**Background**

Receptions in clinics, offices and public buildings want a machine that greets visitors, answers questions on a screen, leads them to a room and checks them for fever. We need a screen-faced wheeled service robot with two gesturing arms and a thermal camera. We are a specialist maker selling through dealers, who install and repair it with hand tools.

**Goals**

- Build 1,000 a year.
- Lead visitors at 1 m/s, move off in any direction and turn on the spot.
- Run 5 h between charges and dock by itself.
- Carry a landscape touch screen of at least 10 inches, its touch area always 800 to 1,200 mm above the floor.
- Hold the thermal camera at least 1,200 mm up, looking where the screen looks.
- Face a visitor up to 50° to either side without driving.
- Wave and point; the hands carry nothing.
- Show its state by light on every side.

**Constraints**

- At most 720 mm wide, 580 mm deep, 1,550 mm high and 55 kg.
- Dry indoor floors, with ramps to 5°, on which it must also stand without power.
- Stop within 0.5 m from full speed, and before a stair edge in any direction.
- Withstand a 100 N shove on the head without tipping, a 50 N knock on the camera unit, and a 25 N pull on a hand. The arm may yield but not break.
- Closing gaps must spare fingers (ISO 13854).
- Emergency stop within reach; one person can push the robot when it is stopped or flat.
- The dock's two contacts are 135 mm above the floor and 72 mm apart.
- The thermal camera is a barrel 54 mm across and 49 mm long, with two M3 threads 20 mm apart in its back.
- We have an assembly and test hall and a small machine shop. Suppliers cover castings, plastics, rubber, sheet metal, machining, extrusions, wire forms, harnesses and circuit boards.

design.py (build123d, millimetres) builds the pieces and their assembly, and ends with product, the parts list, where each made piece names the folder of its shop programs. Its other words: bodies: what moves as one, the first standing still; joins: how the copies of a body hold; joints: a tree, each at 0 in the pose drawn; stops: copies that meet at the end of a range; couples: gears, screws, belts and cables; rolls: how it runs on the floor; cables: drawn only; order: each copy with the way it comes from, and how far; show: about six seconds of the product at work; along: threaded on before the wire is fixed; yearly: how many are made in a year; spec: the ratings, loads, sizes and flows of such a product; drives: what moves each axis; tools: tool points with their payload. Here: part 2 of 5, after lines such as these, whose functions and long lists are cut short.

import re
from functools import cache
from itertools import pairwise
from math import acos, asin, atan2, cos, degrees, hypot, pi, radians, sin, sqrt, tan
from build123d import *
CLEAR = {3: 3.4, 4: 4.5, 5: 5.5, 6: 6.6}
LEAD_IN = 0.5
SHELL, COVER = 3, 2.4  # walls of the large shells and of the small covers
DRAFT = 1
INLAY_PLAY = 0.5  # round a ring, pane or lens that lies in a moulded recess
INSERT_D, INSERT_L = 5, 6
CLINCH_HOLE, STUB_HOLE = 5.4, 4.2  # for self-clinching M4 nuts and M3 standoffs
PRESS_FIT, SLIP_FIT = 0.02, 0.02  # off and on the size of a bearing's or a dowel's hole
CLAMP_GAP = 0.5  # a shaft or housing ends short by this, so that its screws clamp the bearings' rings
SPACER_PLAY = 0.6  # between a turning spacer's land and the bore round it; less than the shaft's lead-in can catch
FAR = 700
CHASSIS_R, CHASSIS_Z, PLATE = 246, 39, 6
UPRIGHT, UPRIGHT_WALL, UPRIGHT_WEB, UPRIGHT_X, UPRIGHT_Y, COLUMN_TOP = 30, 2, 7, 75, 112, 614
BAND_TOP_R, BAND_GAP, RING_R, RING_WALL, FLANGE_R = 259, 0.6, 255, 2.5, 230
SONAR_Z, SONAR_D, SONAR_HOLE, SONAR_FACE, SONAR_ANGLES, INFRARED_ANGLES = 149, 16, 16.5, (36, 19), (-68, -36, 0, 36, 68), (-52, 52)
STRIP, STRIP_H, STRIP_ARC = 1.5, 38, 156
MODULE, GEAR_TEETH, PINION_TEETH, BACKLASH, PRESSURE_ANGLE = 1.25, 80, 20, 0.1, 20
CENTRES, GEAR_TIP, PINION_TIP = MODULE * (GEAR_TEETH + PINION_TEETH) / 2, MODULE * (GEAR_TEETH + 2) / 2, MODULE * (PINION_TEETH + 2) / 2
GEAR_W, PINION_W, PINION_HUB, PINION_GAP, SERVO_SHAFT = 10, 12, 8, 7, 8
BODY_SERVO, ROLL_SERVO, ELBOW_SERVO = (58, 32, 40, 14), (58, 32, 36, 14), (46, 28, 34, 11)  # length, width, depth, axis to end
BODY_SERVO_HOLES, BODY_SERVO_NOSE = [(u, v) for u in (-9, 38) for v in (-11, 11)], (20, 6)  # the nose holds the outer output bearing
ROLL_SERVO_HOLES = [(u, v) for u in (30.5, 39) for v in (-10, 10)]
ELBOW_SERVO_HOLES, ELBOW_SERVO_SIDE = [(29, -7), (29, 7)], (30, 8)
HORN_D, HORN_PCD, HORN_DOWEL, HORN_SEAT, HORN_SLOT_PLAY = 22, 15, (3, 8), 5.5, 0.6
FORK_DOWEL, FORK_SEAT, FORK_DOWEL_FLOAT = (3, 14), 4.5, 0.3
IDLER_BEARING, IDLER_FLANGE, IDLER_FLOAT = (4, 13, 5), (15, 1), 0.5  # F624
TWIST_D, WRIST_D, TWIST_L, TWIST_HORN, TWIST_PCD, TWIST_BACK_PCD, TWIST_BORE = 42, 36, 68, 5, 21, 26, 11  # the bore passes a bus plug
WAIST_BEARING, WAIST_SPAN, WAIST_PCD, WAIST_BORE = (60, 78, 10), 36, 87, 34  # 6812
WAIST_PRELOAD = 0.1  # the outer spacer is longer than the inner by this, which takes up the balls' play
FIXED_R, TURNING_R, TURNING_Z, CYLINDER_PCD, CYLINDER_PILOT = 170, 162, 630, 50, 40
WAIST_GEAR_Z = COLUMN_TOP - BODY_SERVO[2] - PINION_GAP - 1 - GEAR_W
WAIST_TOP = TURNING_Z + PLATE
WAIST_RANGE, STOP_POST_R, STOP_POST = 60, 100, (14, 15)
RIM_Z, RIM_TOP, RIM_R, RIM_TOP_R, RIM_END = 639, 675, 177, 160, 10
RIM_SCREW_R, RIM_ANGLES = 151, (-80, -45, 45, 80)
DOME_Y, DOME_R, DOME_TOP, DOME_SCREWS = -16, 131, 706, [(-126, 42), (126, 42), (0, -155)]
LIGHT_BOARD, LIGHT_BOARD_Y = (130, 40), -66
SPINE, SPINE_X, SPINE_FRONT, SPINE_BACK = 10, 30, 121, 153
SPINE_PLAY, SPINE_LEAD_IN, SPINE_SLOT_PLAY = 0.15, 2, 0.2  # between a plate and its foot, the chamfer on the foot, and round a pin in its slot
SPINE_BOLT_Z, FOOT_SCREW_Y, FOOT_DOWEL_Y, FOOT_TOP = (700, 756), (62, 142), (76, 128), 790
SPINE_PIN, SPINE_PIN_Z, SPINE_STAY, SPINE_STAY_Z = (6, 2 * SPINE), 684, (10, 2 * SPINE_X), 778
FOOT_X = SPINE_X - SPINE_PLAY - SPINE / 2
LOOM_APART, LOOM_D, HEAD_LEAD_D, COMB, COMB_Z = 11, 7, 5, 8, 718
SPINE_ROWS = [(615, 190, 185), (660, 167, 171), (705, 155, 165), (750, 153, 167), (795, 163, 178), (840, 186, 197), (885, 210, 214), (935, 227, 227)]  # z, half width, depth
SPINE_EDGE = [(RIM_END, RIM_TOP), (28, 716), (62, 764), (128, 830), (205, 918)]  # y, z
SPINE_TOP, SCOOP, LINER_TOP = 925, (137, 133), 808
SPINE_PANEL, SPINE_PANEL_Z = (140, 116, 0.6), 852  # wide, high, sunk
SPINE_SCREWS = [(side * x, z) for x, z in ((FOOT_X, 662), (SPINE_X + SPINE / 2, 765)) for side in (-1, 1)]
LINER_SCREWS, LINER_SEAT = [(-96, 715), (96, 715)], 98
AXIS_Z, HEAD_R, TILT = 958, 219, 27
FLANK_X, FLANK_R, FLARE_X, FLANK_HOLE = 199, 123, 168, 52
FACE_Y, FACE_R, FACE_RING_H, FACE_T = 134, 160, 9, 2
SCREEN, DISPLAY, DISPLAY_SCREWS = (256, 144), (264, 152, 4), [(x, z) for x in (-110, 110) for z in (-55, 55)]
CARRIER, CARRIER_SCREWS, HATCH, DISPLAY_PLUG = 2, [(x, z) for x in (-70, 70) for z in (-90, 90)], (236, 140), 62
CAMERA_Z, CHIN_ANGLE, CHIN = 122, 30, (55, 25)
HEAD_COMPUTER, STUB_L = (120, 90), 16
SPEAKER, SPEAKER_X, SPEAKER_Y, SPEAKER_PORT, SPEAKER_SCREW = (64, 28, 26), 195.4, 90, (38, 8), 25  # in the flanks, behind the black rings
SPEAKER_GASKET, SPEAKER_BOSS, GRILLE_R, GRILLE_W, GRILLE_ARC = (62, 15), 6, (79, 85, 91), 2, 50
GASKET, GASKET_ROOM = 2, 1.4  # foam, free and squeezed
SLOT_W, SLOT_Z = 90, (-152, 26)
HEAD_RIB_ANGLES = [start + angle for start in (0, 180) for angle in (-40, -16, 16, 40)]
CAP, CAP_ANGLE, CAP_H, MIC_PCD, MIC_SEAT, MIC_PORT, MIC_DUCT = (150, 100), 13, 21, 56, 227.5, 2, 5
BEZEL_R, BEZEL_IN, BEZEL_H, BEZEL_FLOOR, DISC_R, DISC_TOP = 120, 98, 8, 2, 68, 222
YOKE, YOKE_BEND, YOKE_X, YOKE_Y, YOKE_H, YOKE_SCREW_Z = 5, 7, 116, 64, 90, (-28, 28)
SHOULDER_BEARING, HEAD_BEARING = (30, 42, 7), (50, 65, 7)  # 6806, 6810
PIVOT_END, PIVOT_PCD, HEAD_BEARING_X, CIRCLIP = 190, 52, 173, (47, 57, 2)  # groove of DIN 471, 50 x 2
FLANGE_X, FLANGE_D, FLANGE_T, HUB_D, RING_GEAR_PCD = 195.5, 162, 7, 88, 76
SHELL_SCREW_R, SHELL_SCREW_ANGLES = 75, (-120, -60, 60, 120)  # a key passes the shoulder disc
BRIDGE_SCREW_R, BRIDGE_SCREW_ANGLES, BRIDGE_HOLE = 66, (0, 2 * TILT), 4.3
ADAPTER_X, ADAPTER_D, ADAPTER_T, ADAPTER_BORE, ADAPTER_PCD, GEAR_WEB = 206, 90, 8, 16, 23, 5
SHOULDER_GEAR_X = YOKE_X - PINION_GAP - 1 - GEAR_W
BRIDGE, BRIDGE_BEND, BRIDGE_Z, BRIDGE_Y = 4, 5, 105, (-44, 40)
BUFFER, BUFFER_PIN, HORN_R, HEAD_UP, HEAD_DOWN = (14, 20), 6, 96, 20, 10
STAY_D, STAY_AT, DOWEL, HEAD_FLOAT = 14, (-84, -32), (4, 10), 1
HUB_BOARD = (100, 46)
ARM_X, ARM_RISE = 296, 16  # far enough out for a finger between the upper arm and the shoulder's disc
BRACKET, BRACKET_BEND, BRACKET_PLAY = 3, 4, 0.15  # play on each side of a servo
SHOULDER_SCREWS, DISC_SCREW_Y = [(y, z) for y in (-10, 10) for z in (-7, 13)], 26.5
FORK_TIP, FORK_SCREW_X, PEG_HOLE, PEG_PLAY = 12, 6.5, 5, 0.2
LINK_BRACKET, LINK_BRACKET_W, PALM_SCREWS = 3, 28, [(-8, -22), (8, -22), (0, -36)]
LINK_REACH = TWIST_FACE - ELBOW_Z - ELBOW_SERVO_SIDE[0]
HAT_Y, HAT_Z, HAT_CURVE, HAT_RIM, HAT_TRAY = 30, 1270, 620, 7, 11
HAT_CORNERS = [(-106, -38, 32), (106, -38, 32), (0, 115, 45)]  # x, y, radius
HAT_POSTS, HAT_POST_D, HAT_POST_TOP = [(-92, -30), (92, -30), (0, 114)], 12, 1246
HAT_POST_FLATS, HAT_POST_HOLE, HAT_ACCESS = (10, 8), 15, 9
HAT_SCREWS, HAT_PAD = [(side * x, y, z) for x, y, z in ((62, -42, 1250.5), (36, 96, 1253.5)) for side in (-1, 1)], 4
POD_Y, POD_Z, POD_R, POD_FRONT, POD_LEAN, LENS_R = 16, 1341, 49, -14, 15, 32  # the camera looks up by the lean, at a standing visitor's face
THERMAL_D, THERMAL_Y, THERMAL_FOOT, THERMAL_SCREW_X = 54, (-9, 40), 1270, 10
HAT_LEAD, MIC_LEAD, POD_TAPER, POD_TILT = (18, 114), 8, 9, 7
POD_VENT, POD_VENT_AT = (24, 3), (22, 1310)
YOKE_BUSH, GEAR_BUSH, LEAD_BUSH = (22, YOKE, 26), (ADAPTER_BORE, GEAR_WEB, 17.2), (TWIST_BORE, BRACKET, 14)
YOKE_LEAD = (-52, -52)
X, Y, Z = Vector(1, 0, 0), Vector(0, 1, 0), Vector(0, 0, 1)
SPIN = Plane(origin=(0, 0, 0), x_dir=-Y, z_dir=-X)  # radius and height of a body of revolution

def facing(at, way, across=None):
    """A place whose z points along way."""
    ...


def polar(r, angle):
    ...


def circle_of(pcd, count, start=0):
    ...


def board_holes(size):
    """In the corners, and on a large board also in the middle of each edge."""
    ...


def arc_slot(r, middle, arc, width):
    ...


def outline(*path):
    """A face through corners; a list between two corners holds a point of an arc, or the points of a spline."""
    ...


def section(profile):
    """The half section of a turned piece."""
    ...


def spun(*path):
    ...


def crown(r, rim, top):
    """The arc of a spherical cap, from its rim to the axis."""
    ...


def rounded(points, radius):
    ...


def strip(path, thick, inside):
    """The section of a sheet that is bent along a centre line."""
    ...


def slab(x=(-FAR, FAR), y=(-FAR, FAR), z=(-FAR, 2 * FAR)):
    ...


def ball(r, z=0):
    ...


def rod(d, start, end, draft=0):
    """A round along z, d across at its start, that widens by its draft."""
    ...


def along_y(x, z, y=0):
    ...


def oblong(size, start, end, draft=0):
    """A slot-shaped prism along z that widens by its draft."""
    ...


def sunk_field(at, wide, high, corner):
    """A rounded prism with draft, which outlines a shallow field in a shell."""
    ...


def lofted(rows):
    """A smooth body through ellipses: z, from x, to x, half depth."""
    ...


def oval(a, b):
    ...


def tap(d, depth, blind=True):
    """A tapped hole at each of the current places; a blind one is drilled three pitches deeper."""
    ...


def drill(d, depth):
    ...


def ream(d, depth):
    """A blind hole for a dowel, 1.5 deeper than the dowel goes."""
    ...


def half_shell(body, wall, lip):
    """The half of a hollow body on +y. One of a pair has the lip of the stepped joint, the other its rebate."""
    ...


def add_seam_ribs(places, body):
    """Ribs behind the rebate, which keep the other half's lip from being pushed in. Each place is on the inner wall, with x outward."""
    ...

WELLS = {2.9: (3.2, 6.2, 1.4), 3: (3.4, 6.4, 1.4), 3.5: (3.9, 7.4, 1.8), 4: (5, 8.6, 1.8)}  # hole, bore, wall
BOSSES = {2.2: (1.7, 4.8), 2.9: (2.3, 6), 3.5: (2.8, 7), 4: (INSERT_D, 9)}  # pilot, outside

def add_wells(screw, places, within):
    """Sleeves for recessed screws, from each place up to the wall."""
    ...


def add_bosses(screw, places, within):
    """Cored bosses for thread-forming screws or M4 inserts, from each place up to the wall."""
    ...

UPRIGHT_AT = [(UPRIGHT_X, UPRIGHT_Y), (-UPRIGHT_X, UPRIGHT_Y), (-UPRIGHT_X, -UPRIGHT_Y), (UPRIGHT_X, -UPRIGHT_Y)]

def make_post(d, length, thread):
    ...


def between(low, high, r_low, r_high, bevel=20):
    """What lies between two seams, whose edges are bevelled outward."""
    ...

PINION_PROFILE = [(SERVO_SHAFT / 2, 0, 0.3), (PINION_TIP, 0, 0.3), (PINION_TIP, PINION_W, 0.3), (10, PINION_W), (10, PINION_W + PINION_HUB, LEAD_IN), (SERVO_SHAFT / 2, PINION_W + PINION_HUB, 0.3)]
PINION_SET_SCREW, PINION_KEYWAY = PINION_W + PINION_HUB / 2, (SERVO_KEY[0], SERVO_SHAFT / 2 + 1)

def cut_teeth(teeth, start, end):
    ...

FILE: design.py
@cache
def make_pinion():
    """Keyed; the set screw only keeps it on the shaft"""
    with BuildPart() as pinion:
        revolve(section(PINION_PROFILE), Axis.Z)
        cut_teeth(PINION_TEETH, 0, PINION_W)
        with BuildSketch():
            Rectangle(PINION_KEYWAY[1], PINION_KEYWAY[0], align=(Align.MIN, Align.CENTER))
        extrude(amount=PINION_W + PINION_HUB, mode=Mode.SUBTRACT)
        with Locations(facing((-10, 0, PINION_SET_SCREW), -X)):
            tap(4, 8, blind=False)
    return pinion.part


WAIST_SEAT = COLUMN_TOP - WAIST_SPAN
HOUSING_SEAT, HOUSING_L, HOUSING_BORE = WAIST_SEAT - WAIST_PRELOAD, WAIST_SPAN - CLAMP_GAP, WAIST_BEARING[1] - PRESS_FIT
HOUSING_PROFILE = [(36.5, -4), (48, -4, LEAD_IN), (48, HOUSING_L, LEAD_IN), (HOUSING_BORE / 2, HOUSING_L, LEAD_IN), (HOUSING_BORE / 2, 0), (36.5, 0)]
HOUSING_SCREWS = circle_of(WAIST_PCD, 8, 22.5)
WAIST_SPACER = (73, WAIST_BEARING[1] - 0.1, WAIST_SPAN - 2 * WAIST_BEARING[2] + WAIST_PRELOAD)
WAIST_COLLAR = (WAIST_BEARING[0] + 0.1, 65, TURNING_Z - COLUMN_TOP, (WAIST_SPACER[0] - SPACER_PLAY, 3))


@cache
def make_waist_housing():
    """Both outer rings are pressed in; the fixed disc clamps them on its shoulder"""
    with BuildPart() as housing:
        revolve(section(HOUSING_PROFILE), Axis.Z)
        with Locations(*[(x, y, HOUSING_L) for x, y in HOUSING_SCREWS]):
            tap(4, 11)
    return housing.part


CYLINDER_L = TURNING_Z - WAIST_GEAR_Z - CLAMP_GAP
CYLINDER_PROFILE = [(WAIST_BORE / 2, 0, 1), (GEAR_TIP, 0, 0.3), (GEAR_TIP, GEAR_W, 0.3), (32.5, GEAR_W), (32.5, WAIST_SEAT - WAIST_GEAR_Z), (WAIST_BEARING[0] / 2, WAIST_SEAT - WAIST_GEAR_Z),
                    (WAIST_BEARING[0] / 2, CYLINDER_L, LEAD_IN), (CYLINDER_PILOT / 2, CYLINDER_L), (CYLINDER_PILOT / 2, CYLINDER_L + 5, LEAD_IN), (WAIST_BORE / 2, CYLINDER_L + 5, 1)]
CYLINDER_SCREWS = circle_of(CYLINDER_PCD, 6)


@cache
def make_waist_cylinder():
    """Hollow for the loom, with the waist gear cut on its foot; the turning disc clamps the inner rings on its shoulder"""
    with BuildPart() as cylinder:
        revolve(section(CYLINDER_PROFILE), Axis.Z)
        cut_teeth(GEAR_TEETH, 0, GEAR_W)
        with Locations(*[(x, y, CYLINDER_L) for x, y in CYLINDER_SCREWS]):
            tap(5, 11)
    return cylinder.part


RIM_SCREWS = [polar(RIM_SCREW_R, a - 90) for a in RIM_ANGLES]
WAIST_SERVO_HOLES = [(CENTRES + u, v) for u, v in BODY_SERVO_HOLES]


@cache
def make_fixed_disc():
    """The servo's holes are wide, to set the mesh; the arc takes the stop post"""
    with BuildPart() as disc:
        with BuildSketch():
            Circle(FIXED_R)
            Circle(WAIST_SPACER[0] / 2, mode=Mode.SUBTRACT)
            with Locations(*HOUSING_SCREWS):
                Circle(CLEAR[4] / 2, mode=Mode.SUBTRACT)
            with Locations(*UPRIGHT_AT):
                Circle(CLEAR[6] / 2, mode=Mode.SUBTRACT)
            with Locations(*RIM_SCREWS):
                Circle(6, mode=Mode.SUBTRACT)
            with Locations(*[(x, y) for x, y in ((-112, 0), (0, 112))]):
                Circle(34, mode=Mode.SUBTRACT)
            add(arc_slot(STOP_POST_R, -90, 2 * (WAIST_RANGE + 1), STOP_POST[0] + 1.5), mode=Mode.SUBTRACT)
        extrude(amount=PLATE)
        with Locations(*[(x, y, PLATE) for x, y in WAIST_SERVO_HOLES]):
            drill(CLEAR[3] + 0.2, PLATE)
    return disc.part


FOOT_SCREWS, FOOT_DOWELS = ([(side * FOOT_X, y) for side in (-1, 1) for y in places] for places in (FOOT_SCREW_Y, FOOT_DOWEL_Y))


@cache
def make_turning_disc():
    """A key reaches the column's screws and the waist servo's through it"""
    with BuildPart() as disc:
        with BuildSketch():
            Circle(TURNING_R + 3)
            Circle(CYLINDER_PILOT / 2 + 0.1, mode=Mode.SUBTRACT)
            with Locations(*CYLINDER_SCREWS):
                Circle(CLEAR[5] / 2, mode=Mode.SUBTRACT)
            with Locations(*FOOT_SCREWS, (0, -STOP_POST_R)):
                Circle(CLEAR[6] / 2, mode=Mode.SUBTRACT)
            with Locations(*RIM_SCREWS):
                Circle(CLEAR[4] / 2, mode=Mode.SUBTRACT)
            with Locations(*UPRIGHT_AT):
                Circle(7, mode=Mode.SUBTRACT)
            with Locations((-95, 5), (95, 5)):
                Circle(24, mode=Mode.SUBTRACT)
            with Locations(*WAIST_SERVO_HOLES[:2]):
                Circle(4, mode=Mode.SUBTRACT)
        extrude(amount=PLATE)
        with Locations(*[(x, y, PLATE) for x, y in DOME_SCREWS], *[(u, LIGHT_BOARD_Y + v, PLATE) for u, v in board_holes(LIGHT_BOARD)]):
            tap(3, PLATE, blind=False)
        with Locations(*[(x, y, PLATE) for x, y in FOOT_DOWELS]):
            drill(DOWEL[0] + SLIP_FIT, PLATE)
    return disc.part


@cache
def make_stop_post():
    with BuildPart() as post:
        with BuildSketch():
            Circle(STOP_POST[0] / 2)
        extrude(amount=STOP_POST[1])
        with Locations((0, 0, STOP_POST[1])):
            tap(6, STOP_POST[1], blind=False)
    return post.part


SPINE_MID = (SPINE_FRONT + SPINE_BACK) / 2


def pin_slot(d, z, mouth):
    """An upright slot in the middle of the spine, on whose end a pin at z bears; it flares toward its mouth."""
    way, r = (1 if mouth > z else -1), (d + SPINE_SLOT_PLAY) / 2
    end, neck = z + way * SPINE_SLOT_PLAY / 2, mouth - way * 3
    return Pos(SPINE_MID, 0) * outline((-r, end), [(0, end - way * r)], (r, end), (r, neck), (r + 4, mouth + way * 3), (-r - 4, mouth + way * 3), (-r, neck))


@cache
def spine_foot_blank():
    """The foot as it is cut and drilled; x runs aft and y up"""
    toe = FOOT_SCREW_Y[0] - 12
    with BuildPart() as foot:
        with BuildSketch():
            add(rounded([(toe, WAIST_TOP), (SPINE_BACK, WAIST_TOP), (SPINE_BACK, FOOT_TOP), (SPINE_FRONT, FOOT_TOP), (SPINE_FRONT, 668), (toe, 658)], 3))
            add(pin_slot(SPINE_STAY[0], SPINE_STAY_Z - 1, FOOT_TOP), mode=Mode.SUBTRACT)
        extrude(amount=SPINE)
        with Locations(*[(SPINE_MID, z, SPINE) for z in SPINE_BOLT_Z]):
            tap(6, SPINE, blind=False)
        with Locations((SPINE_MID, SPINE_PIN_Z, SPINE)):
            drill(SPINE_PIN[0] - PRESS_FIT, SPINE)
        with Locations(*[facing((y, WAIST_TOP, SPINE / 2), -Y) for y in FOOT_SCREW_Y]):
            tap(6, 12)
        with Locations(*[facing((y, WAIST_TOP, SPINE / 2), -Y) for y in FOOT_DOWEL_Y]):
            ream(DOWEL[0] - PRESS_FIT, DOWEL[1] / 2)
        with Locations(facing((SPINE_BACK, SPINE_SCREWS[0][1], SPINE / 2), X)):
            tap(4, 9)
    return foot.part


@cache
def make_spine_foot():
    """Dowelled to the turning disc. Its chamfers lead the head's plates on, its slot takes their stay, and its pin carries them until they are bolted"""
    with BuildPart() as foot:
        add(spine_foot_blank())
        chamfers = [outline((FOOT_TOP - SPINE_LEAD_IN, face), (FOOT_TOP, face), (FOOT_TOP, face + way * SPINE_LEAD_IN)) for face, way in ((0, 1), (SPINE, -1))]
        extrude([Plane.YZ * corner for corner in chamfers], SPINE_BACK, dir=X, mode=Mode.SUBTRACT)
    return foot.part


@cache
def make_loom_comb():
    """Rubber between the spine's feet: it holds the head's three cables where the waist's twist ends"""
    with BuildPart() as comb:
        with BuildSketch():
            RectangleRounded(2 * FOOT_X - SPINE + 0.6, 24, 2)
            for x, d in ((-LOOM_APART, HEAD_LEAD_D), (0, LOOM_D), (LOOM_APART, HEAD_LEAD_D)):
                with Locations((x, 0)):
                    Circle(d / 2, mode=Mode.SUBTRACT)
                    Rectangle(d / 2, 13, align=(Align.CENTER, Align.MIN), mode=Mode.SUBTRACT)
        extrude(amount=COMB)
    return comb.part


@cache
def make_spine_plate():
    """x runs aft and y up"""
    low, top = SPINE_PIN_Z - 7, AXIS_Z + 42
    with BuildPart() as plate:
        with BuildSketch():
            add(rounded([(SPINE_FRONT, low), (SPINE_BACK, low), (SPINE_BACK, 812), (YOKE_Y + 40, 915), (YOKE_Y + 34, top), (YOKE_Y, top), (YOKE_Y, 905), (SPINE_FRONT, 795)], 6))
            add(pin_slot(SPINE_PIN[0], SPINE_PIN_Z, low), mode=Mode.SUBTRACT)
        extrude(amount=SPINE)
        with Locations(*[(SPINE_MID, z, SPINE) for z in SPINE_BOLT_Z]):
            drill(CLEAR[6], SPINE)
        with Locations((SPINE_MID, SPINE_STAY_Z, SPINE)):
            drill(CLEAR[5], SPINE)
        with Locations(*[facing((YOKE_Y, AXIS_Z + z, SPINE / 2), -X) for z in YOKE_SCREW_Z]):
            tap(6, 13)
        with Locations(facing((SPINE_BACK, SPINE_SCREWS[2][1], SPINE / 2), X)):
            tap(4, 9)
    return plate.part


@cache
def rim_body(inset):
    slope = (RIM_R - RIM_TOP_R) / (RIM_TOP - RIM_Z)
    side = inset * hypot(1, slope)
    return spun((0, RIM_Z - 10), (RIM_R + 10 * slope - side, RIM_Z - 10), (RIM_TOP_R + inset * slope - side, RIM_TOP - inset), (0, RIM_TOP - inset))


@cache
def make_waist_rim():
    """Silver half ring in front of the spine."""
    with BuildPart() as rim:
        add(rim_body(0))
        add(rim_body(SHELL), mode=Mode.SUBTRACT)
        extrude(Plane.YZ * outline((-FAR, RIM_Z), (RIM_END - 0.3, RIM_Z), (RIM_END - 1.1, RIM_TOP + 1), (-FAR, RIM_TOP + 1)), FAR / 2, both=True, mode=Mode.INTERSECT)
        with Locations((0, DOME_Y, RIM_TOP)):
            drill(2 * DOME_R + 1, SHELL)
        add_bosses(4, [Pos(x, y, WAIST_TOP) for x, y in RIM_SCREWS], rim_body(1))
    return rim.part


@cache
def dome_body(inset):
    """About the dome's own axis."""
    return spun((0, WAIST_TOP - 5), (DOME_R - inset + 0.8, WAIST_TOP - 5), *crown(DOME_R - inset, RIM_TOP - inset * 0.75, DOME_TOP - inset))


def dome_notch(more=0):
    """Passes the spine's feet and the loom."""
    side = SPINE_X + 3 + more
    return Solid.extrude(Plane.XZ * outline((-side - 2, WAIST_TOP - 1), (side + 2, WAIST_TOP - 1), (side, 670 + more), (-side, 670 + more)), Y * FAR / 2)


@cache
def make_waist_dome():
    """Opal diffuser; its lugs lie under the rim and the spine cover."""
    with BuildPart() as dome:
        add(dome_body(0) & slab(z=(WAIST_TOP, FAR + 100)))
        with BuildSketch(Plane.XY.offset(WAIST_TOP)):
            for x, y in DOME_SCREWS:
                SlotCenterPoint((0.95 * x, 0.95 * (y - DOME_Y)), (x, y - DOME_Y), 12)
        extrude(amount=RING_WALL)
        add(dome_body(RING_WALL), mode=Mode.SUBTRACT)
        add(dome_notch(), mode=Mode.SUBTRACT)
        with Locations(*[(x, y - DOME_Y, WAIST_TOP + RING_WALL) for x, y in DOME_SCREWS]):
            drill(CLEAR[3], RING_WALL)
    return dome.part


@cache
def spine_body(inset):
    return lofted([(z, inset - half, half - inset, depth - inset) for z, half, depth in SPINE_ROWS])


@cache
def behind_edge(inset):
    """All that lies behind the spine's swept front edge."""
    line = [(y + inset * (1 + 0.4 * min(k, 3) / 3), z) for k, (y, z) in enumerate(SPINE_EDGE)]
    side = outline((line[0][0], 560), line[0], line[1:-1], line[-1], (line[-1][0] + 8, SPINE_TOP), (FAR / 2, SPINE_TOP - 0.4), (FAR / 2, 560))
    return Solid.extrude(Plane.YZ.offset(-FAR / 2) * side, X * FAR)


def spine_wells():
    return [(4, along_y(x, z, SPINE_BACK)) for x, z in SPINE_SCREWS] + [(3.5, along_y(x, z, LINER_SEAT)) for x, z in LINER_SCREWS]


SPINE_VENTS = [along_y(x, 852) * Rot(0, 0, 90) for x in (-24, -12, 0, 12, 24)]


@cache
def make_spine_cover():
    with BuildPart() as cover:
        add(spine_body(0) & behind_edge(0))
        add(spine_body(SHELL), mode=Mode.SUBTRACT)
        add(between(RIM_Z + 0.5, FAR + 300, RIM_R - 1.5, RIM_R), mode=Mode.INTERSECT)
        add(sunk_field(along_y(0, SPINE_PANEL_Z, 160), *SPINE_PANEL[:2], 14) - spine_body(SPINE_PANEL[2]), mode=Mode.SUBTRACT)
        for screw, at in spine_wells():
            add_wells(screw, [at], spine_body(1))
        add([at * oblong((84, 4.5), 175, 230, 0.6) for at in SPINE_VENTS], mode=Mode.SUBTRACT)
    return cover.part


@cache
def liner_body(inset):
    """The room behind the liner's face."""
    scoop = Solid.extrude(Face(Pos(0, DOME_Y, 600) * Rot(0, 0, -90) * oval(SCOOP[1] + inset, SCOOP[0] + inset)), Z * 400)
    return behind_edge(inset) - scoop


@cache
def make_spine_liner():
    """The hollow face of the spine, round the back of the dome and up under the head."""
    with BuildPart() as liner:
        add(liner_body(0) & spine_body(SHELL + 0.3))
        add(liner_body(RING_WALL), mode=Mode.SUBTRACT)
        extrude(Plane.YZ * outline((0, RIM_TOP + 0.5), (200, RIM_TOP - 3.5), (200, LINER_TOP + 4), (0, LINER_TOP)), FAR / 2, both=True, mode=Mode.INTERSECT)
        add(ball(HEAD_R + 3, AXIS_Z), mode=Mode.SUBTRACT)
        add_bosses(3.5, [facing((x, LINER_SEAT, z), -Y, X) for x, z in LINER_SCREWS], liner_body(1))
    return liner.part


# ---------------------------------------------------------------- head frame and shoulder pivots
PIVOT_SCREWS, PIVOT_DOWELS = circle_of(PIVOT_PCD, 6), circle_of(PIVOT_PCD, 2, 90)
BUFFERS = [(way * (YOKE_X - YOKE / 2), 0) for way in (-1, 1)]


@cache
def make_yoke():
    """Carries both pivots and three servos; the horns meet the head's buffers. The dowels' and the servos' holes are reamed in line after bending."""
    arm = YOKE_X - YOKE / 2
    horn = lambda angle, side, r, out: tuple(Vector(side * (BUFFER[0] / 2 + out), r).rotate(Axis.Z, -angle))[:2]
    up, down = HEAD_UP + 1.5, -HEAD_DOWN - 1.5
    with BuildPart() as yoke:
        extrude(strip([(-arm, -112), (-arm, YOKE_Y - YOKE / 2), (arm, YOKE_Y - YOKE / 2), (arm, -112)], YOKE, YOKE_BEND), 120, both=True)
        side = rounded([(YOKE_Y + 20, -YOKE_H / 2), (YOKE_Y + 20, YOKE_H / 2), (38, YOKE_H / 2), horn(up, 1, HORN_R, 12), horn(up, 1, HORN_R, 0), horn(up, 1, 62, 0), horn(down, -1, 62, 0),
                        horn(down, -1, HORN_R, 0), horn(down, -1, HORN_R, 12), (-44, 22), (-110, 22), (-110, -22), (-22, -110), (22, -110), (38, -YOKE_H / 2)], 4)
        extrude(Plane.YZ * side, YOKE_X + 1, both=True, mode=Mode.INTERSECT)
        with BuildSketch(Plane.YZ):
            Circle(SHOULDER_BEARING[1] / 2 + 0.5)
            with Locations((0, -CENTRES)):
                Circle(BODY_SERVO_NOSE[0] / 2)
            with Locations(*[(y, z) for z, y in PIVOT_DOWELS]):
                Circle((DOWEL[0] + SLIP_FIT) / 2)
            with Locations(STAY_AT):
                Circle(CLEAR[6] / 2)
            with Locations(YOKE_LEAD):
                Circle(YOKE_BUSH[0] / 2)
        extrude(amount=YOKE_X, both=True, mode=Mode.SUBTRACT)
        for way in (1, -1):
            with Locations(*[facing((way * YOKE_X, y, z), X * way) for z, y in PIVOT_SCREWS]):
                drill(CLEAR[4], YOKE)
            with Locations(*[facing((way * YOKE_X, v, -CENTRES - u), X * way) for u, v in BODY_SERVO_HOLES]):
                drill(CLEAR[3] + 0.2, YOKE)
        with Locations(*[facing((YOKE_X, -CENTRES - u, v), X) for u, v in BODY_SERVO_HOLES]):
            drill(CLEAR[3] + 0.2, YOKE)
        with Locations(*[along_y(way * (SPINE_X + SPINE / 2), z, YOKE_Y) for way in (-1, 1) for z in YOKE_SCREW_Z]):
            drill(CLEAR[6], YOKE)
        with Locations(*[along_y(x, z, YOKE_Y) for x, z in board_holes(HUB_BOARD)]):
            tap(3, YOKE, blind=False)
    return yoke.part


STAY_L = 2 * (YOKE_X - YOKE)


def stay_profile(d, length):
    return [(0, 0), (d / 2, 0, LEAD_IN), (d / 2, length, LEAD_IN), (0, length)]


@cache
def make_stay(d, length, thread):
    """Faced to length. One draws the yoke's legs parallel, so that the two pivots lie in line; the other spaces the spine's plates."""
    with BuildPart() as stay:
        revolve(section(stay_profile(d, length)), Axis.Z)
        with Locations(facing((0, 0, 0), -Z), (0, 0, length)):
            tap(thread, 13)
    return stay.part


PIVOT_L, PIVOT_STEP, PIVOT_SEAT = PIVOT_END - YOKE_X, HEAD_BEARING_X - YOKE_X, SHOULDER_BEARING[1] - PRESS_FIT
PIVOT_BORE, PIVOT_SPAN = 38, PIVOT_L - 2 - 2 * SHOULDER_BEARING[2]
PIVOT_SPACER = (SHOULDER_BEARING[0] + 0.1, 33.5, PIVOT_SPAN, (PIVOT_BORE - SPACER_PLAY, PIVOT_SPAN - 4))
PIVOT_PROFILE = [(PIVOT_SEAT / 2, 0, LEAD_IN), (31, 0, LEAD_IN), (31, 20, LEAD_IN), (27, 20), (27, PIVOT_STEP - HEAD_FLOAT), (HEAD_BEARING[0] / 2, PIVOT_STEP - HEAD_FLOAT), (HEAD_BEARING[0] / 2, PIVOT_L, LEAD_IN),
                 (PIVOT_SEAT / 2, PIVOT_L, LEAD_IN), (PIVOT_SEAT / 2, SHOULDER_BEARING[2] + PIVOT_SPAN), (PIVOT_BORE / 2, SHOULDER_BEARING[2] + PIVOT_SPAN), (PIVOT_BORE / 2, SHOULDER_BEARING[2]),
                 (PIVOT_SEAT / 2, SHOULDER_BEARING[2])]
CIRCLIP_SEAT = HEAD_BEARING[2] + HEAD_FLOAT
PIVOT_GROOVE = (CIRCLIP[0], PIVOT_STEP + CIRCLIP_SEAT, PIVOT_STEP + CIRCLIP_SEAT + CIRCLIP[2] + 0.15)


@cache
def make_pivot_shaft():
    """Dowelled to the yoke: the head turns on it and the arm's adapter in it. The right head bearing floats between shoulder and circlip; two shims locate the left one."""
    d, start, end = PIVOT_GROOVE
    with BuildPart() as shaft:
        revolve(section(PIVOT_PROFILE), Axis.Z)
        revolve(section([(d / 2, start), (d, start), (d, end), (d / 2, end)]), Axis.Z, mode=Mode.SUBTRACT)
        with Locations(*[facing((x, y, 0), -Z) for x, y in PIVOT_SCREWS]):
            tap(4, 9)
        with Locations(*[facing((x, y, 0), -Z) for x, y in PIVOT_DOWELS]):
            ream(DOWEL[0] - PRESS_FIT, DOWEL[1] / 2)
    return shaft.part


@cache
def make_head_shim():
    with BuildPart() as shim:
        with BuildSketch():
            Circle(27.2)
            Circle(HEAD_BEARING[0] / 2 + 0.15, mode=Mode.SUBTRACT)
        extrude(amount=HEAD_FLOAT)
    return shim.part


FLANGE_L = FLANGE_X - HEAD_BEARING_X
FLANGE_SEAT = HEAD_BEARING[1] - PRESS_FIT
FLANGE_PROFILE = [(FLANGE_SEAT / 2, 0, LEAD_IN), (HUB_D / 2, 0, LEAD_IN), (HUB_D / 2, FLANGE_L - FLANGE_T), (FLANGE_D / 2, FLANGE_L - FLANGE_T, LEAD_IN), (FLANGE_D / 2, FLANGE_L, LEAD_IN),
                  (30.5, FLANGE_L, LEAD_IN), (30.5, HEAD_BEARING[2]), (FLANGE_SEAT / 2, HEAD_BEARING[2])]
RING_GEAR_SCREWS = circle_of(RING_GEAR_PCD, 6)
BEZEL_SCREWS = [polar(SHELL_SCREW_R, a) for a in SHELL_SCREW_ANGLES]


@cache
def make_head_flange():
    """x points to the top of the face."""
    with BuildPart() as flange:
        revolve(section(FLANGE_PROFILE), Axis.Z)
        with Locations(*[facing((x, y, 0), -Z) for x, y in RING_GEAR_SCREWS]):
            tap(4, 11)
        with Locations(*[(x, y, FLANGE_L) for x, y in BEZEL_SCREWS], *[(*polar(BRIDGE_SCREW_R, a), FLANGE_L) for a in {*BRIDGE_SCREW_ANGLES, *(-a for a in BRIDGE_SCREW_ANGLES)}]):
            tap(4, FLANGE_T, blind=False)
    return flange.part


RING_GEAR_PROFILE = [(30.5, 0, LEAD_IN), (GEAR_TIP, 0, 0.3), (GEAR_TIP, PINION_W, 0.3), (HUB_D / 2 + 0.03, PINION_W, 0.3), (HUB_D / 2 + 0.03, GEAR_W), (30.5, GEAR_W)]


@cache
def make_head_gear():
    """Registers on the flange's hub and retains its bearing."""
    with BuildPart() as gear:
        revolve(section(RING_GEAR_PROFILE), Axis.Z)
        cut_teeth(GEAR_TEETH, 0, PINION_W)
        with Locations(*[(x, y, GEAR_W) for x, y in RING_GEAR_SCREWS]):
            drill(CLEAR[4], GEAR_W)
    return gear.part


ADAPTER_START = SHOULDER_GEAR_X + GEAR_WEB + CLAMP_GAP
ADAPTER_L, ADAPTER_STEP = ADAPTER_X - ADAPTER_START, PIVOT_END - 2 - ADAPTER_START
ADAPTER_PROFILE = [(ADAPTER_BORE / 2, 0, LEAD_IN), (SHOULDER_BEARING[0] / 2, 0, LEAD_IN), (SHOULDER_BEARING[0] / 2, ADAPTER_STEP), (16.5, ADAPTER_STEP), (16.5, ADAPTER_L - ADAPTER_T - 3),
                   (19.5, ADAPTER_L - ADAPTER_T), (ADAPTER_D / 2 - 5, ADAPTER_L - ADAPTER_T, LEAD_IN), (ADAPTER_D / 2 - 5, ADAPTER_L, LEAD_IN), (ADAPTER_BORE / 2, ADAPTER_L, LEAD_IN)]
ADAPTER_SCREWS, ADAPTER_DOWEL = circle_of(ADAPTER_PCD, 6), (0, ADAPTER_PCD / 2)


@cache
def make_shoulder_adapter():
    """Hollow spindle whose disc carries the arm; x points up."""
    with BuildPart() as adapter:
        revolve(section(ADAPTER_PROFILE), Axis.Z)
        with Locations(*[facing((x, y, 0), -Z) for x, y in ADAPTER_SCREWS]):
            tap(3, 8)
        with Locations(facing((*ADAPTER_DOWEL, 0), -Z)):
            ream(DOWEL[0] - PRESS_FIT, DOWEL[1] / 2)
        for y, z in SHOULDER_SCREWS:
            with Locations((ARM_RISE + z, y, ADAPTER_L)):
                tap(4, ADAPTER_T, blind=z < 0)
        with Locations(*[(ARM_RISE, y, ADAPTER_L) for y in (-DISC_SCREW_Y, DISC_SCREW_Y)]):
            tap(3, ADAPTER_T, blind=False)
    return adapter.part


GEAR_HUB = YOKE_X - SHOULDER_GEAR_X
SHOULDER_GEAR_PROFILE = [(ADAPTER_BORE / 2, 0, LEAD_IN), (GEAR_TIP, 0, 0.3), (GEAR_TIP, GEAR_W, 0.3), (16.8, GEAR_W), (16.8, GEAR_HUB), (SHOULDER_BEARING[0] / 2 + 0.02, GEAR_HUB, 0.3),
                         (SHOULDER_BEARING[0] / 2 + 0.02, GEAR_WEB), (ADAPTER_BORE / 2, GEAR_WEB)]


@cache
def make_shoulder_gear():
    """Its hub clamps both inner rings and their spacer on the adapter; a dowel carries the torque."""
    with BuildPart() as gear:
        revolve(section(SHOULDER_GEAR_PROFILE), Axis.Z)
        cut_teeth(GEAR_TEETH, 0, GEAR_W)
        with Locations(*[(x, y, GEAR_WEB) for x, y in ADAPTER_SCREWS]):
            drill(CLEAR[3], GEAR_WEB)
        with Locations((*ADAPTER_DOWEL, GEAR_WEB)):
            drill(DOWEL[0] + SLIP_FIT, GEAR_WEB)
        with Locations(*[(x, y, GEAR_W) for x, y in circle_of(66, 6, 30)]):
            drill(20, GEAR_W)
    return gear.part


BRIDGE_X = FLANGE_X - FLANGE_T
BRIDGE_SCREWS = [polar(BRIDGE_SCREW_R, 90 - TILT + a) for a in BRIDGE_SCREW_ANGLES]  # y, z


@cache
def make_head_bridge():
    """Ties the two flanges together and carries the hat posts."""
    leg, top = BRIDGE_X - BRIDGE / 2, BRIDGE_Z - BRIDGE / 2
    with BuildPart() as bridge:
        extrude(Plane.XZ.offset(-BRIDGE_Y[0]) * strip([(-leg, 50), (-leg, top), (leg, top), (leg, 50)], BRIDGE, BRIDGE_BEND), BRIDGE_Y[1] - BRIDGE_Y[0], dir=Y)
        with BuildSketch(Plane.XY.offset(BRIDGE_Z - BRIDGE)):
            add(rounded([(-60, 20), (60, 20), (12, HAT_POSTS[2][1] + 10), (-12, HAT_POSTS[2][1] + 10)], 8))
        extrude(amount=BRIDGE)
        with Locations((0, 40, BRIDGE_Z)):
            drill(36, BRIDGE)
        for way in (1, -1):
            with Locations(*[facing((way * BRIDGE_X, y, z), X * way) for y, z in BRIDGE_SCREWS]):
                drill(BRIDGE_HOLE, BRIDGE)
        with Locations(*[(x, y, BRIDGE_Z) for x, y in HAT_POSTS]):
            tap(4, BRIDGE, blind=False)
        with Locations(*[(x, y, BRIDGE_Z) for x, y in BUFFERS]):
            tap(5, BRIDGE, blind=False)
    return bridge.part


# ---------------------------------------------------------------- head shells; each is drawn on +y, with z to the top of the face
REAR = Pos(0, 0, AXIS_Z) * Rot(-TILT, 0, 0)
FRONT = REAR * Rot(0, 0, 180)
SHELL_SCREWS = [(y, z) for z, y in BEZEL_SCREWS if y > 0]
CHIN_AT = Pos(0, 0, AXIS_Z) * Rot(CHIN_ANGLE, 0, 0) * facing((0, -HEAD_R, 0), -Y, X)

SPEAKER_SEATS = [facing((way * SPEAKER_X, SPEAKER_Y, 0), X * way, Z * -way) for way in (1, -1)]  # z is outward, and y toward the face
SPEAKER_SCREWS = [(-SPEAKER_SCREW, 0), (SPEAKER_SCREW, 0)]
HAT_LEAD_WAY = Vector(*HAT_LEAD, sqrt(HEAD_R**2 - HAT_LEAD[0] ** 2 - HAT_LEAD[1] ** 2))
HAT_LEAD_AT = Pos(0, 0, AXIS_Z) * facing(HAT_LEAD_WAY, HAT_LEAD_WAY)
CAP_AT = Pos(0, 0, AXIS_Z) * Rot(-CAP_ANGLE, 0, 0)


@cache
def head_body(inset):
    """A ball that flares into a flat flank on each side. The flank's inner face has draft."""
    r = HEAD_R - inset
    turn = asin(FLARE_X / HEAD_R)
    flare, hollow, edge = (r * cos(turn), r * sin(turn)), (128.7 - inset * 0.87, 182.5 - inset * 0.5), (FLANK_R - inset, FLANK_X)
    flip = lambda p: (p[0], -p[1])
    body = Solid.revolve(Plane(origin=(0, 0, 0), x_dir=-Y, z_dir=Z) * outline((0, -FLANK_X), flip(edge), [flip(hollow)], flip(flare), [(r, 0)], flare, [hollow], edge, (0, FLANK_X)), 360, Axis.X)
    if not inset:
        return body
    lean, wide = tan(radians(0.6)), FLANK_X - inset * 0.88
    return body & Solid.extrude(Pos(0, 0, -300) * outline((wide + 300 * lean, -300), (wide - 300 * lean, 300), (300 * lean - wide, 300), (-wide - 300 * lean, -300)), Z * 600)


@cache
def front_body(inset):
    return head_body(inset) & slab(y=(-FAR, FACE_Y - inset))


def shape_flanks():
    """The opening round each adapter, and two seats with screw holes for each flange."""
    for way in (1, -1):
        add([slab(sorted((way * FLANGE_X, way * (FLANK_X - 1))), (y - 7, y + 27), (z - 6, z + 6)) for y, z in SHELL_SCREWS])
        add(facing((way * (FLANGE_X - 2), 0, 0), X * way, -Y) * rod(2 * FLANK_HOLE, 0, 8), mode=Mode.SUBTRACT)
        with Locations(*[facing((way * FLANK_X, y, z), X * way) for y, z in SHELL_SCREWS]):
            drill(CLEAR[4], FLANK_X - FLANGE_X + 1)


def top_holes(shell):
    """Places and sizes of the holes that are drilled in a shell: hat posts, leads and the chin sonar."""
    upright = lambda x, y: Pos(x, y, AXIS_Z + sqrt(HEAD_R**2 - x * x - y * y) + 6)
    if shell is REAR:
        holes = [(upright(*HAT_POSTS[2]), HAT_POST_HOLE), (HAT_LEAD_AT * Pos(0, 0, 1), LEAD_BUSH[0])]
    else:
        holes = [(upright(*p), HAT_POST_HOLE) for p in HAT_POSTS[:2]] + [(CAP_AT * Pos(0, 0, HEAD_R + 1), MIC_LEAD), (CHIN_AT * Pos(0, 0, 1), SONAR_HOLE)]
    return [(shell.inverse() * at, d) for at, d in holes]


def drilled_shell(blank, frame):
    with BuildPart() as shell:
        add(blank)
        for at, d in top_holes(frame):
            with Locations(at):
                drill(d, 18)
    return shell.part


@cache
def make_head_front():
    return drilled_shell(head_front_blank(), FRONT)


@cache
def make_head_rear():
    return drilled_shell(head_rear_blank(), REAR)


def speaker_openings(seat):
    """A flank's sound port, and the holes for its speaker's screws."""
    outside = FLANK_X - SPEAKER_X + 1
    return [seat * oblong(SPEAKER_PORT, -0.3, outside, DRAFT), *[seat * Pos(at) * rod(CLEAR[3], -0.3, outside, DRAFT) for at in SPEAKER_SCREWS]]


@cache
def head_front_blank():
    """The head computer comes out through the hatch behind the face panel; the speakers play through the flanks"""
    with BuildPart() as shell:
        add(half_shell(front_body, SHELL, lip=True))
        shape_flanks()
        for seat in SPEAKER_SEATS:
            add(speaker_openings(seat), mode=Mode.SUBTRACT)
        with Locations(*[along_y(x, z, FACE_Y) for x, z in CARRIER_SCREWS]):
            add(rod(BOSSES[4][1] + 1, -INSERT_L - 1, -1, DRAFT))
            drill(INSERT_D, INSERT_L + 1)
        with BuildSketch(along_y(0, 0, FACE_Y)):
            RectangleRounded(*HATCH, 20)
            with Locations((0, -CAMERA_Z)):
                Circle(5)
        extrude(amount=-SHELL, mode=Mode.SUBTRACT)
    return shell.part


@cache
def head_rear_blank():
    """The slot lets the head nod on the spine"""
    with BuildPart() as shell:
        add(half_shell(head_body, SHELL, lip=False))
        shape_flanks()
        with BuildSketch(along_y(0, sum(SLOT_Z) / 2, 140)):
            RectangleRounded(SLOT_W, SLOT_Z[1] - SLOT_Z[0], 5)
        extrude(amount=90, taper=-DRAFT, mode=Mode.SUBTRACT)
        add_seam_ribs([Rot(0, angle, 0) * facing((0, 0.5, HEAD_R - SHELL), Y, Z) for angle in HEAD_RIB_ANGLES], head_body)
    return shell.part


@cache
def make_speaker_gasket():
    """Seals a speaker to its port"""
    with BuildPart() as gasket:
        with BuildSketch():
            RectangleRounded(*SPEAKER_GASKET, 3)
            SlotOverall(*SPEAKER_PORT, mode=Mode.SUBTRACT)
            with Locations(*SPEAKER_SCREWS):
                Circle(SPEAKER_BOSS / 2 + 0.25, mode=Mode.SUBTRACT)
        extrude(amount=GASKET)
    return gasket.part


@cache
def make_display_carrier():
    """The display is screwed to its front, the head computer to standoffs on its back"""
    (x, y), (half_w, half_h) = CARRIER_SCREWS[-1], (DISPLAY[0] / 2 - 4, DISPLAY[1] / 2)
    corner = [(half_w, half_h), (x + 10, y + 10)]
    with BuildPart() as carrier:
        with BuildSketch():
            add(rounded([(u * a, v * b) for u, v in ((1, 1), (-1, 1), (-1, -1), (1, -1)) for a, b in corner[::u * v]], 8))
            with Locations((0, DISPLAY_PLUG)):
                RectangleRounded(50, 16, 4, mode=Mode.SUBTRACT)
            for holes, d in ((CARRIER_SCREWS, WELLS[4][0]), (DISPLAY_SCREWS, CLEAR[3]), (board_holes(HEAD_COMPUTER), STUB_HOLE)):
                with Locations(*holes):
                    Circle(d / 2, mode=Mode.SUBTRACT)
        extrude(amount=CARRIER)
    return carrier.part


FACE_EDGE = sqrt(HEAD_R**2 - FACE_Y**2)
FACE_SEAT = FACE_RING_H - 0.5 - FACE_T


@cache
def make_face_ring():
    """Silver bezel with a ledge for the face panel."""
    with BuildPart() as ring:
        revolve(SPIN * outline((FACE_EDGE - 5, 0), (FACE_EDGE, 0), (FACE_EDGE - 0.05, 1), [(168.5, 6)], (FACE_R + 2, FACE_RING_H), (FACE_R + 0.2, FACE_RING_H), (FACE_R + 0.2, FACE_SEAT),
                               (FACE_R - 5, FACE_SEAT), (FACE_R - 5, FACE_SEAT - 1.8), (FACE_R + 2, FACE_SEAT - 1.8), (FACE_R + 3, FACE_SEAT - 0.5), [(166.8, 4.2)], (FACE_EDGE - 5, 1.5)), Axis.Z)
    return ring.part


@cache
def make_face_panel():
    """Gloss black disc, flush with the display."""
    with BuildPart() as panel:
        with BuildSketch():
            Circle(FACE_R + 0.2 - INLAY_PLAY)
            Rectangle(SCREEN[0] + 0.8, SCREEN[1] + 0.8, mode=Mode.SUBTRACT)
            with Locations((0, CAMERA_Z)):
                Circle(4.2, mode=Mode.SUBTRACT)
        extrude(amount=FACE_T)
    return panel.part


@cache
def cap_body(inset):
    """About the head's centre; the crown sinks toward the back."""
    low, high = HEAD_R - 25, HEAD_R + CAP_H + 4
    wall = Solid.make_loft([Pos(0, 0, z) * oval(CAP[0] / 2 + more - inset, CAP[1] / 2 + more - inset) for z, more in ((low, 2), (high, -9))], ruled=True)
    return wall & Pos(0, -22, 0) * ball(HEAD_R + 30 - inset, CAP_H - 31)


MICROPHONES = circle_of(MIC_PCD, 6)


@cache
def make_microphone_cap():
    """A duct leads each port down to the gasket of its own microphone"""
    with BuildPart() as cap:
        add(cap_body(0))
        add([cap_body(COVER), ball(HEAD_R + 0.04)], mode=Mode.SUBTRACT)
        add_bosses(2.2, [Pos(x, 0, MIC_SEAT) for x in (-18, 18)], cap_body(1))
        add([Pos(x, y, MIC_SEAT) * rod(MIC_DUCT, GASKET_ROOM, 20, 0.6) & cap_body(1) for x, y in MICROPHONES])
        add([Pos(x, y, MIC_SEAT) * rod(MIC_PORT, 0, 20, 0.6) for x, y in MICROPHONES], mode=Mode.SUBTRACT)
    return cap.part


@cache
def make_shoulder_bezel():
    """Silver ring on the flank; its floor clamps both head shells to the flange, and has a window for the speaker of either side."""
    with BuildPart() as bezel:
        revolve(SPIN * outline((FLANK_HOLE, 0), (BEZEL_IN + 2.4, 0), (BEZEL_IN + 2.6, BEZEL_H - 2.4), [(110, 4)], (BEZEL_R - 3, 0), (BEZEL_R, 0), (BEZEL_R - 0.2, 1.2), [(111, 6.2)], (BEZEL_IN + 2, BEZEL_H),
                               (BEZEL_IN + 0.3, BEZEL_H), (BEZEL_IN + 0.1, BEZEL_FLOOR), (FLANK_HOLE, BEZEL_FLOOR)), Axis.Z)
        with Locations(*[(x, y, BEZEL_FLOOR) for x, y in BEZEL_SCREWS]):
            drill(CLEAR[4], BEZEL_FLOOR)
        for middle in (90, -90):
            extrude(arc_slot(SPEAKER_Y + 1, middle, 34, 12), BEZEL_FLOOR, dir=Z, mode=Mode.SUBTRACT)
    return bezel.part


@cache
def make_shoulder_ring():
    """Black ring that hides the bezel's screws; it comes off over the arm. Its slots are the speaker's grille"""
    top, rim = BEZEL_H - BEZEL_FLOOR + 1, BEZEL_IN - INLAY_PLAY
    with BuildPart() as ring:
        revolve(SPIN * outline((rim - 2, 0), (rim, 0), (rim - 0.15, top - 1), [(85, top + 1.2)], (DISC_R + 1.2, top + 1), (DISC_R + 1, 0), (DISC_R + 2.6, 0),
                               (DISC_R + 3, top - 1), [(85, top - 0.9)], (rim - 2.2, top - 2.8)), Axis.Z)
        for r in GRILLE_R:
            extrude(arc_slot(r, 90, GRILLE_ARC, GRILLE_W), top + 3, dir=Z, mode=Mode.SUBTRACT)
    return ring.part


# ---------------------------------------------------------------- hat
HAT_CENTRE = Pos(0, HAT_Y, HAT_Z - HAT_CURVE)


def brim_prism(low, high):
    """The brim's rounded triangle between two levels, each given as height and inset."""
    rings = []
    for z, inset in (low, high):
        path = []
        for before, here, after in zip([HAT_CORNERS[-1], *HAT_CORNERS], HAT_CORNERS, [*HAT_CORNERS[1:], HAT_CORNERS[0]]):
            ways = []
            for a, b in ((before, here), (here, after)):
                run = Vector(b[:2]) - Vector(a[:2])
                ways.append(run.normalized().rotate(Axis.Z, -degrees(acos((a[2] - b[2]) / run.length))))
            start, middle, end = (Vector(here[:2]) + w * (here[2] - inset) for w in (ways[0], (ways[0] + ways[1]).normalized(), ways[1]))
            path += [start, [middle], end]
        rings.append(Pos(0, 0, z) * outline(*path).outer_wire())
    return Solid.make_loft(rings, ruled=True)


def hat_sphere(above):
    """What lies under the brim's curve."""
    r = HAT_CURVE + above
    return HAT_CENTRE * spun((0, r - 120), (polar(r, 70)[0], r - 120), polar(r, 70), [polar(r, 80)], (0, r))


CAMERA_AT = Pos(0, POD_Y, POD_Z) * Rot(-POD_LEAN, 0, 0)  # the thermal camera looks along its -y
POD_FACE = CAMERA_AT * facing((0, POD_FRONT - POD_Y, 0), -Y, X)


@cache
def hat_body(inset):
    """The brim with the camera pod on it."""
    curve = HAT_CURVE + HAT_RIM - inset
    plinth = [(69 - inset * 0.85, HAT_CURVE + 11 - inset * 0.75), (30, HAT_CURVE + 30 - inset * 1.1), (0, HAT_CURVE + 32 - inset)]
    crown = HAT_CENTRE * spun((0, curve - 120), (polar(curve, 70)[0], curve - 120), polar(curve, 70), [polar(curve, 80)], polar(curve, degrees(acos((72 - inset * 0.85) / curve))), *plinth)
    brim = brim_prism((HAT_Z - 40, inset - 2), (HAT_Z + 44, inset + 5)) & crown
    r = POD_R - inset
    cone = spun((0, -75), (r / cos(radians(POD_TAPER)) + 75 * tan(radians(POD_TAPER)), -75), polar(r, POD_TAPER), [polar(r, 50)], (0, r))
    pod = Pos(0, POD_Y, POD_Z) * Rot(POD_TILT, 0, 0) * cone - POD_FACE * slab((-90, 90), (-120, 90), (-inset, 90))
    return brim + pod


def camera_opening(reach=3):
    return POD_FACE * rod(THERMAL_D - 4, -COVER - 2, reach)


def pod_vent(way, reach=60):
    return facing((0, *POD_VENT_AT), X * way, Y) * oblong(POD_VENT, 42, reach, DRAFT)


@cache
def make_hat_shell():
    """A key reaches the posts' screws through the brim, so that the hat goes on as a whole"""
    with BuildPart() as shell:
        add(hat_body(0))
        add([hat_body(COVER), hat_sphere(0)], mode=Mode.SUBTRACT)
        add([camera_opening(), pod_vent(1), pod_vent(-1)], mode=Mode.SUBTRACT)
        add([Pos(x, y, HAT_POST_TOP) * rod(HAT_ACCESS, 0, 40, DRAFT) for x, y in HAT_POSTS], mode=Mode.SUBTRACT)
        add_bosses(2.9, [Pos(x, y, z + HAT_PAD) for x, y, z in HAT_SCREWS], hat_sphere(HAT_RIM - 1))
    return shell.part


@cache
def tray_body(inset):
    """The black underside: a dish whose side slopes in."""
    side = brim_prism((HAT_Z - 45, inset + 9), (HAT_Z + 10, inset - 2.5))
    return side - hat_sphere(inset - HAT_TRAY)


def hat_sockets():
    return [Pos(x, y, HAT_POST_TOP) * spun((0, -20), (HAT_POST_D / 2 + 0.85, -20), (HAT_POST_D / 2 + 0.6, 0), (WELLS[4][0] / 2, 0), (WELLS[4][0] / 2, 2.6), (0, 2.6)) for x, y in HAT_POSTS]


# Where the camera bracket's leaning back meets its foot
THERMAL_HEEL = POD_Y + (THERMAL_Y[1] - POD_Y + 1 - (POD_Z - THERMAL_FOOT - 1) * sin(radians(POD_LEAN))) / cos(radians(POD_LEAN))
THERMAL_BOSSES = [Pos(x, THERMAL_HEEL - 15, THERMAL_FOOT) * Rot(180, 0, 0) for x in (-THERMAL_SCREW_X, THERMAL_SCREW_X)]


@cache
def make_hat_tray():
    with BuildPart() as tray:
        add(tray_body(0) & hat_sphere(-0.1))
        add(tray_body(COVER), mode=Mode.SUBTRACT)
        for x, y in HAT_POSTS:
            add(Pos(x, y, HAT_POST_TOP) * rod(17, -13, 20, DRAFT) & hat_sphere(1 - HAT_TRAY))
            add(Pos(x, y, HAT_POST_TOP) * rod(12, 2.5, 25, DRAFT), mode=Mode.SUBTRACT)
        add(hat_sockets(), mode=Mode.SUBTRACT)
        with Locations(*[(x, y, z + HAT_PAD) for x, y, z in HAT_SCREWS]):
            add(rod(7, 0, -HAT_PAD))
            drill(3.2, HAT_PAD)
        add_bosses(2.9, THERMAL_BOSSES, tray_body(1))
        with Locations((*HAT_LEAD, HAT_Z - 8)):
            drill(LEAD_BUSH[0], 20)
    return tray.part


HAT_POST_L = HAT_POST_TOP - AXIS_Z - BRIDGE_Z


@cache
def make_hat_post():
    """Its stud is locked at the bottom of its thread; the spanner flats lie in the tray's socket"""
    across, length = HAT_POST_FLATS
    with BuildPart() as post:
        add(make_post(HAT_POST_D, HAT_POST_L, 4))
        with Locations(*[(0, side * (across + HAT_POST_D) / 2, HAT_POST_L) for side in (-1, 1)]):
            Box(HAT_POST_D, HAT_POST_D, 2 * length, mode=Mode.SUBTRACT)
    return post.part


@cache
def make_camera_bracket():
    back = THERMAL_Y[1] - POD_Y + 1
    top = (CAMERA_AT * Pos(0, back, 8)).position
    with BuildPart() as bracket:
        extrude(Plane.YZ * strip([(THERMAL_HEEL - 23, THERMAL_FOOT + 1), (THERMAL_HEEL, THERMAL_FOOT + 1), (top.Y, top.Z)], 2, 2), 17, both=True)
        with Locations(*[Pos(at.position + Z * 2) for at in THERMAL_BOSSES], *[CAMERA_AT * along_y(x, 0, back + 1) for x in (-THERMAL_SCREW_X, THERMAL_SCREW_X)]):
            drill(CLEAR[3], 2)
    return bracket.part


LENS_X = 13


@cache
def make_camera_window():
    with BuildPart() as window:
        with BuildSketch():
            Circle(LENS_R)
            with Locations((-LENS_X, 0), (LENS_X, 0)):
                Circle(9.5, mode=Mode.SUBTRACT)
            with Locations((0, -19)):
                Circle(2.5, mode=Mode.SUBTRACT)
        extrude(amount=STRIP)
    return window.part


# ---------------------------------------------------------------- arm brackets
SHOULDER_BASE = ADAPTER_X - ARM_X
NECK_SCREW_X, SHOULDER_SIDE = -51, ROLL_SERVO[2] / 2 + BRACKET_PLAY + BRACKET


@cache
def make_shoulder_bracket():
    """Holds the roll servo on the adapter's disc."""
    leg, base, tip = SHOULDER_SIDE - BRACKET / 2, SHOULDER_BASE + BRACKET / 2, -ROLL_SERVO_HOLES[0][0] + 5
    with BuildPart() as bracket:
        extrude(strip([(tip, -leg), (base, -leg), (base, leg), (tip, leg)], BRACKET, BRACKET_BEND), 19, both=True)
        side = rounded([(SHOULDER_BASE - 9, -19), (-60, -19), (-50, -15), (tip, -15), (tip, 15), (-50, 15), (-60, 19), (SHOULDER_BASE - 9, 19)], 4)
        extrude(Plane.XZ * side, 30, both=True, mode=Mode.INTERSECT)
        with Locations(*[facing((SHOULDER_BASE, y, z), -X) for y, z in SHOULDER_SCREWS]):
            drill(CLEAR[4], BRACKET)
        with Locations(facing((SHOULDER_BASE, 0, -ARM_RISE - 1), -X)):
            drill(11, BRACKET)
        for way in (1, -1):
            with Locations(*[facing((-u, way * SHOULDER_SIDE, v), Y * way) for u, v in ROLL_SERVO_HOLES]):
                drill(CLEAR[3], BRACKET)
            with Locations(facing((NECK_SCREW_X, way * SHOULDER_SIDE, 0), Y * way)):
                tap(3, BRACKET, blind=False)
    return bracket.part


IDLER_SEAT, HORN_DOWEL_HOLE, FORK_DOWEL_HOLE = IDLER_BEARING[1] + SLIP_FIT, HORN_DOWEL[0] - PRESS_FIT, FORK_DOWEL[0] + SLIP_FIT
HORN_DOWELS, TWIST_DOWELS = circle_of(HORN_PCD, 2), circle_of(TWIST_PCD, 2, 90)
HORN_SCREWS, TWIST_SCREWS, TWIST_BACK_SCREWS = circle_of(HORN_PCD, 4, 45), circle_of(TWIST_PCD, 4, 45), circle_of(TWIST_BACK_PCD, 4, 45)


@cache
def make_fork(gap, drop, screw_z, width, peg_z, round_tips=False):
    """One leg is screwed and dowelled to the servo's horn, the other slides on the idler bearing; a twist servo hangs under it. Round tips keep clear of the elbow's cable."""
    leg, base, tip = gap + BRACKET / 2, BRACKET / 2 - drop, width / 2 if round_tips else FORK_TIP
    with BuildPart() as fork:
        extrude(Plane.YZ * strip([(-leg, tip), (-leg, base), (leg, base), (leg, tip)], BRACKET, BRACKET_BEND), width / 2, both=True)
        if round_tips:
            extrude(Plane.XZ * outline((tip, 0), [(0, tip)], (-tip, 0), (-width, 0), (-width, width), (width, width), (width, 0)), 2 * gap, both=True, mode=Mode.SUBTRACT)
        with Locations(*[facing((x, -gap - BRACKET, z), -Y) for x, z in HORN_DOWELS]):
            drill(FORK_DOWEL_HOLE, BRACKET)
        with Locations(*[facing((x, -gap - BRACKET, z), -Y) for x, z in HORN_SCREWS], *[(x, y, BRACKET - drop) for x, y in TWIST_BACK_SCREWS]):
            drill(CLEAR[3], BRACKET)
        with Locations(along_y(0, 0, gap + BRACKET)):
            drill(IDLER_SEAT, BRACKET)
        with Locations((0, 0, BRACKET - drop)):
            drill(LEAD_BUSH[0], BRACKET)
        with Locations(*[facing((x, way * (gap + BRACKET), screw_z), Y * way) for x in (-FORK_SCREW_X, FORK_SCREW_X) for way in (1, -1)]):
            tap(3, BRACKET, blind=False)
        with Locations(*[facing((0, way * (gap + BRACKET), z), Y * way) for z in peg_z for way in (1, -1)]):
            drill(PEG_HOLE, BRACKET)
    return fork.part


LINK_SIDE = ELBOW_SERVO[1] / 2 + BRACKET_PLAY + LINK_BRACKET


@cache
def make_link_bracket():
    """Screwed and dowelled to a twist servo's horn; its legs hold the elbow servo, or the hand."""
    leg, top = LINK_SIDE - LINK_BRACKET / 2, -LINK_BRACKET / 2
    with BuildPart() as bracket:
        extrude(Plane.XZ * strip([(-leg, -LINK_REACH - 5), (-leg, top), (leg, top), (leg, -LINK_REACH - 5)], LINK_BRACKET, LINK_BRACKET), LINK_BRACKET_W / 2, both=True)
        with Locations(*TWIST_SCREWS):
            drill(CLEAR[3], LINK_BRACKET)
        with Locations(*TWIST_DOWELS):
            drill(HORN_DOWEL_HOLE, LINK_BRACKET)
        drill(LEAD_BUSH[0], LINK_BRACKET)
        for way in (1, -1):
            with Locations(*[facing((way * LINK_SIDE, y, -LINK_REACH), X * way) for y in (-ELBOW_SERVO_SIDE[1], ELBOW_SERVO_SIDE[1])]):
                drill(CLEAR[3], LINK_BRACKET)
            with Locations(*[facing((way * LINK_SIDE, y, z), X * way) for y, z in PALM_SCREWS]):
                tap(3, LINK_BRACKET, blind=False)
    return bracket.part
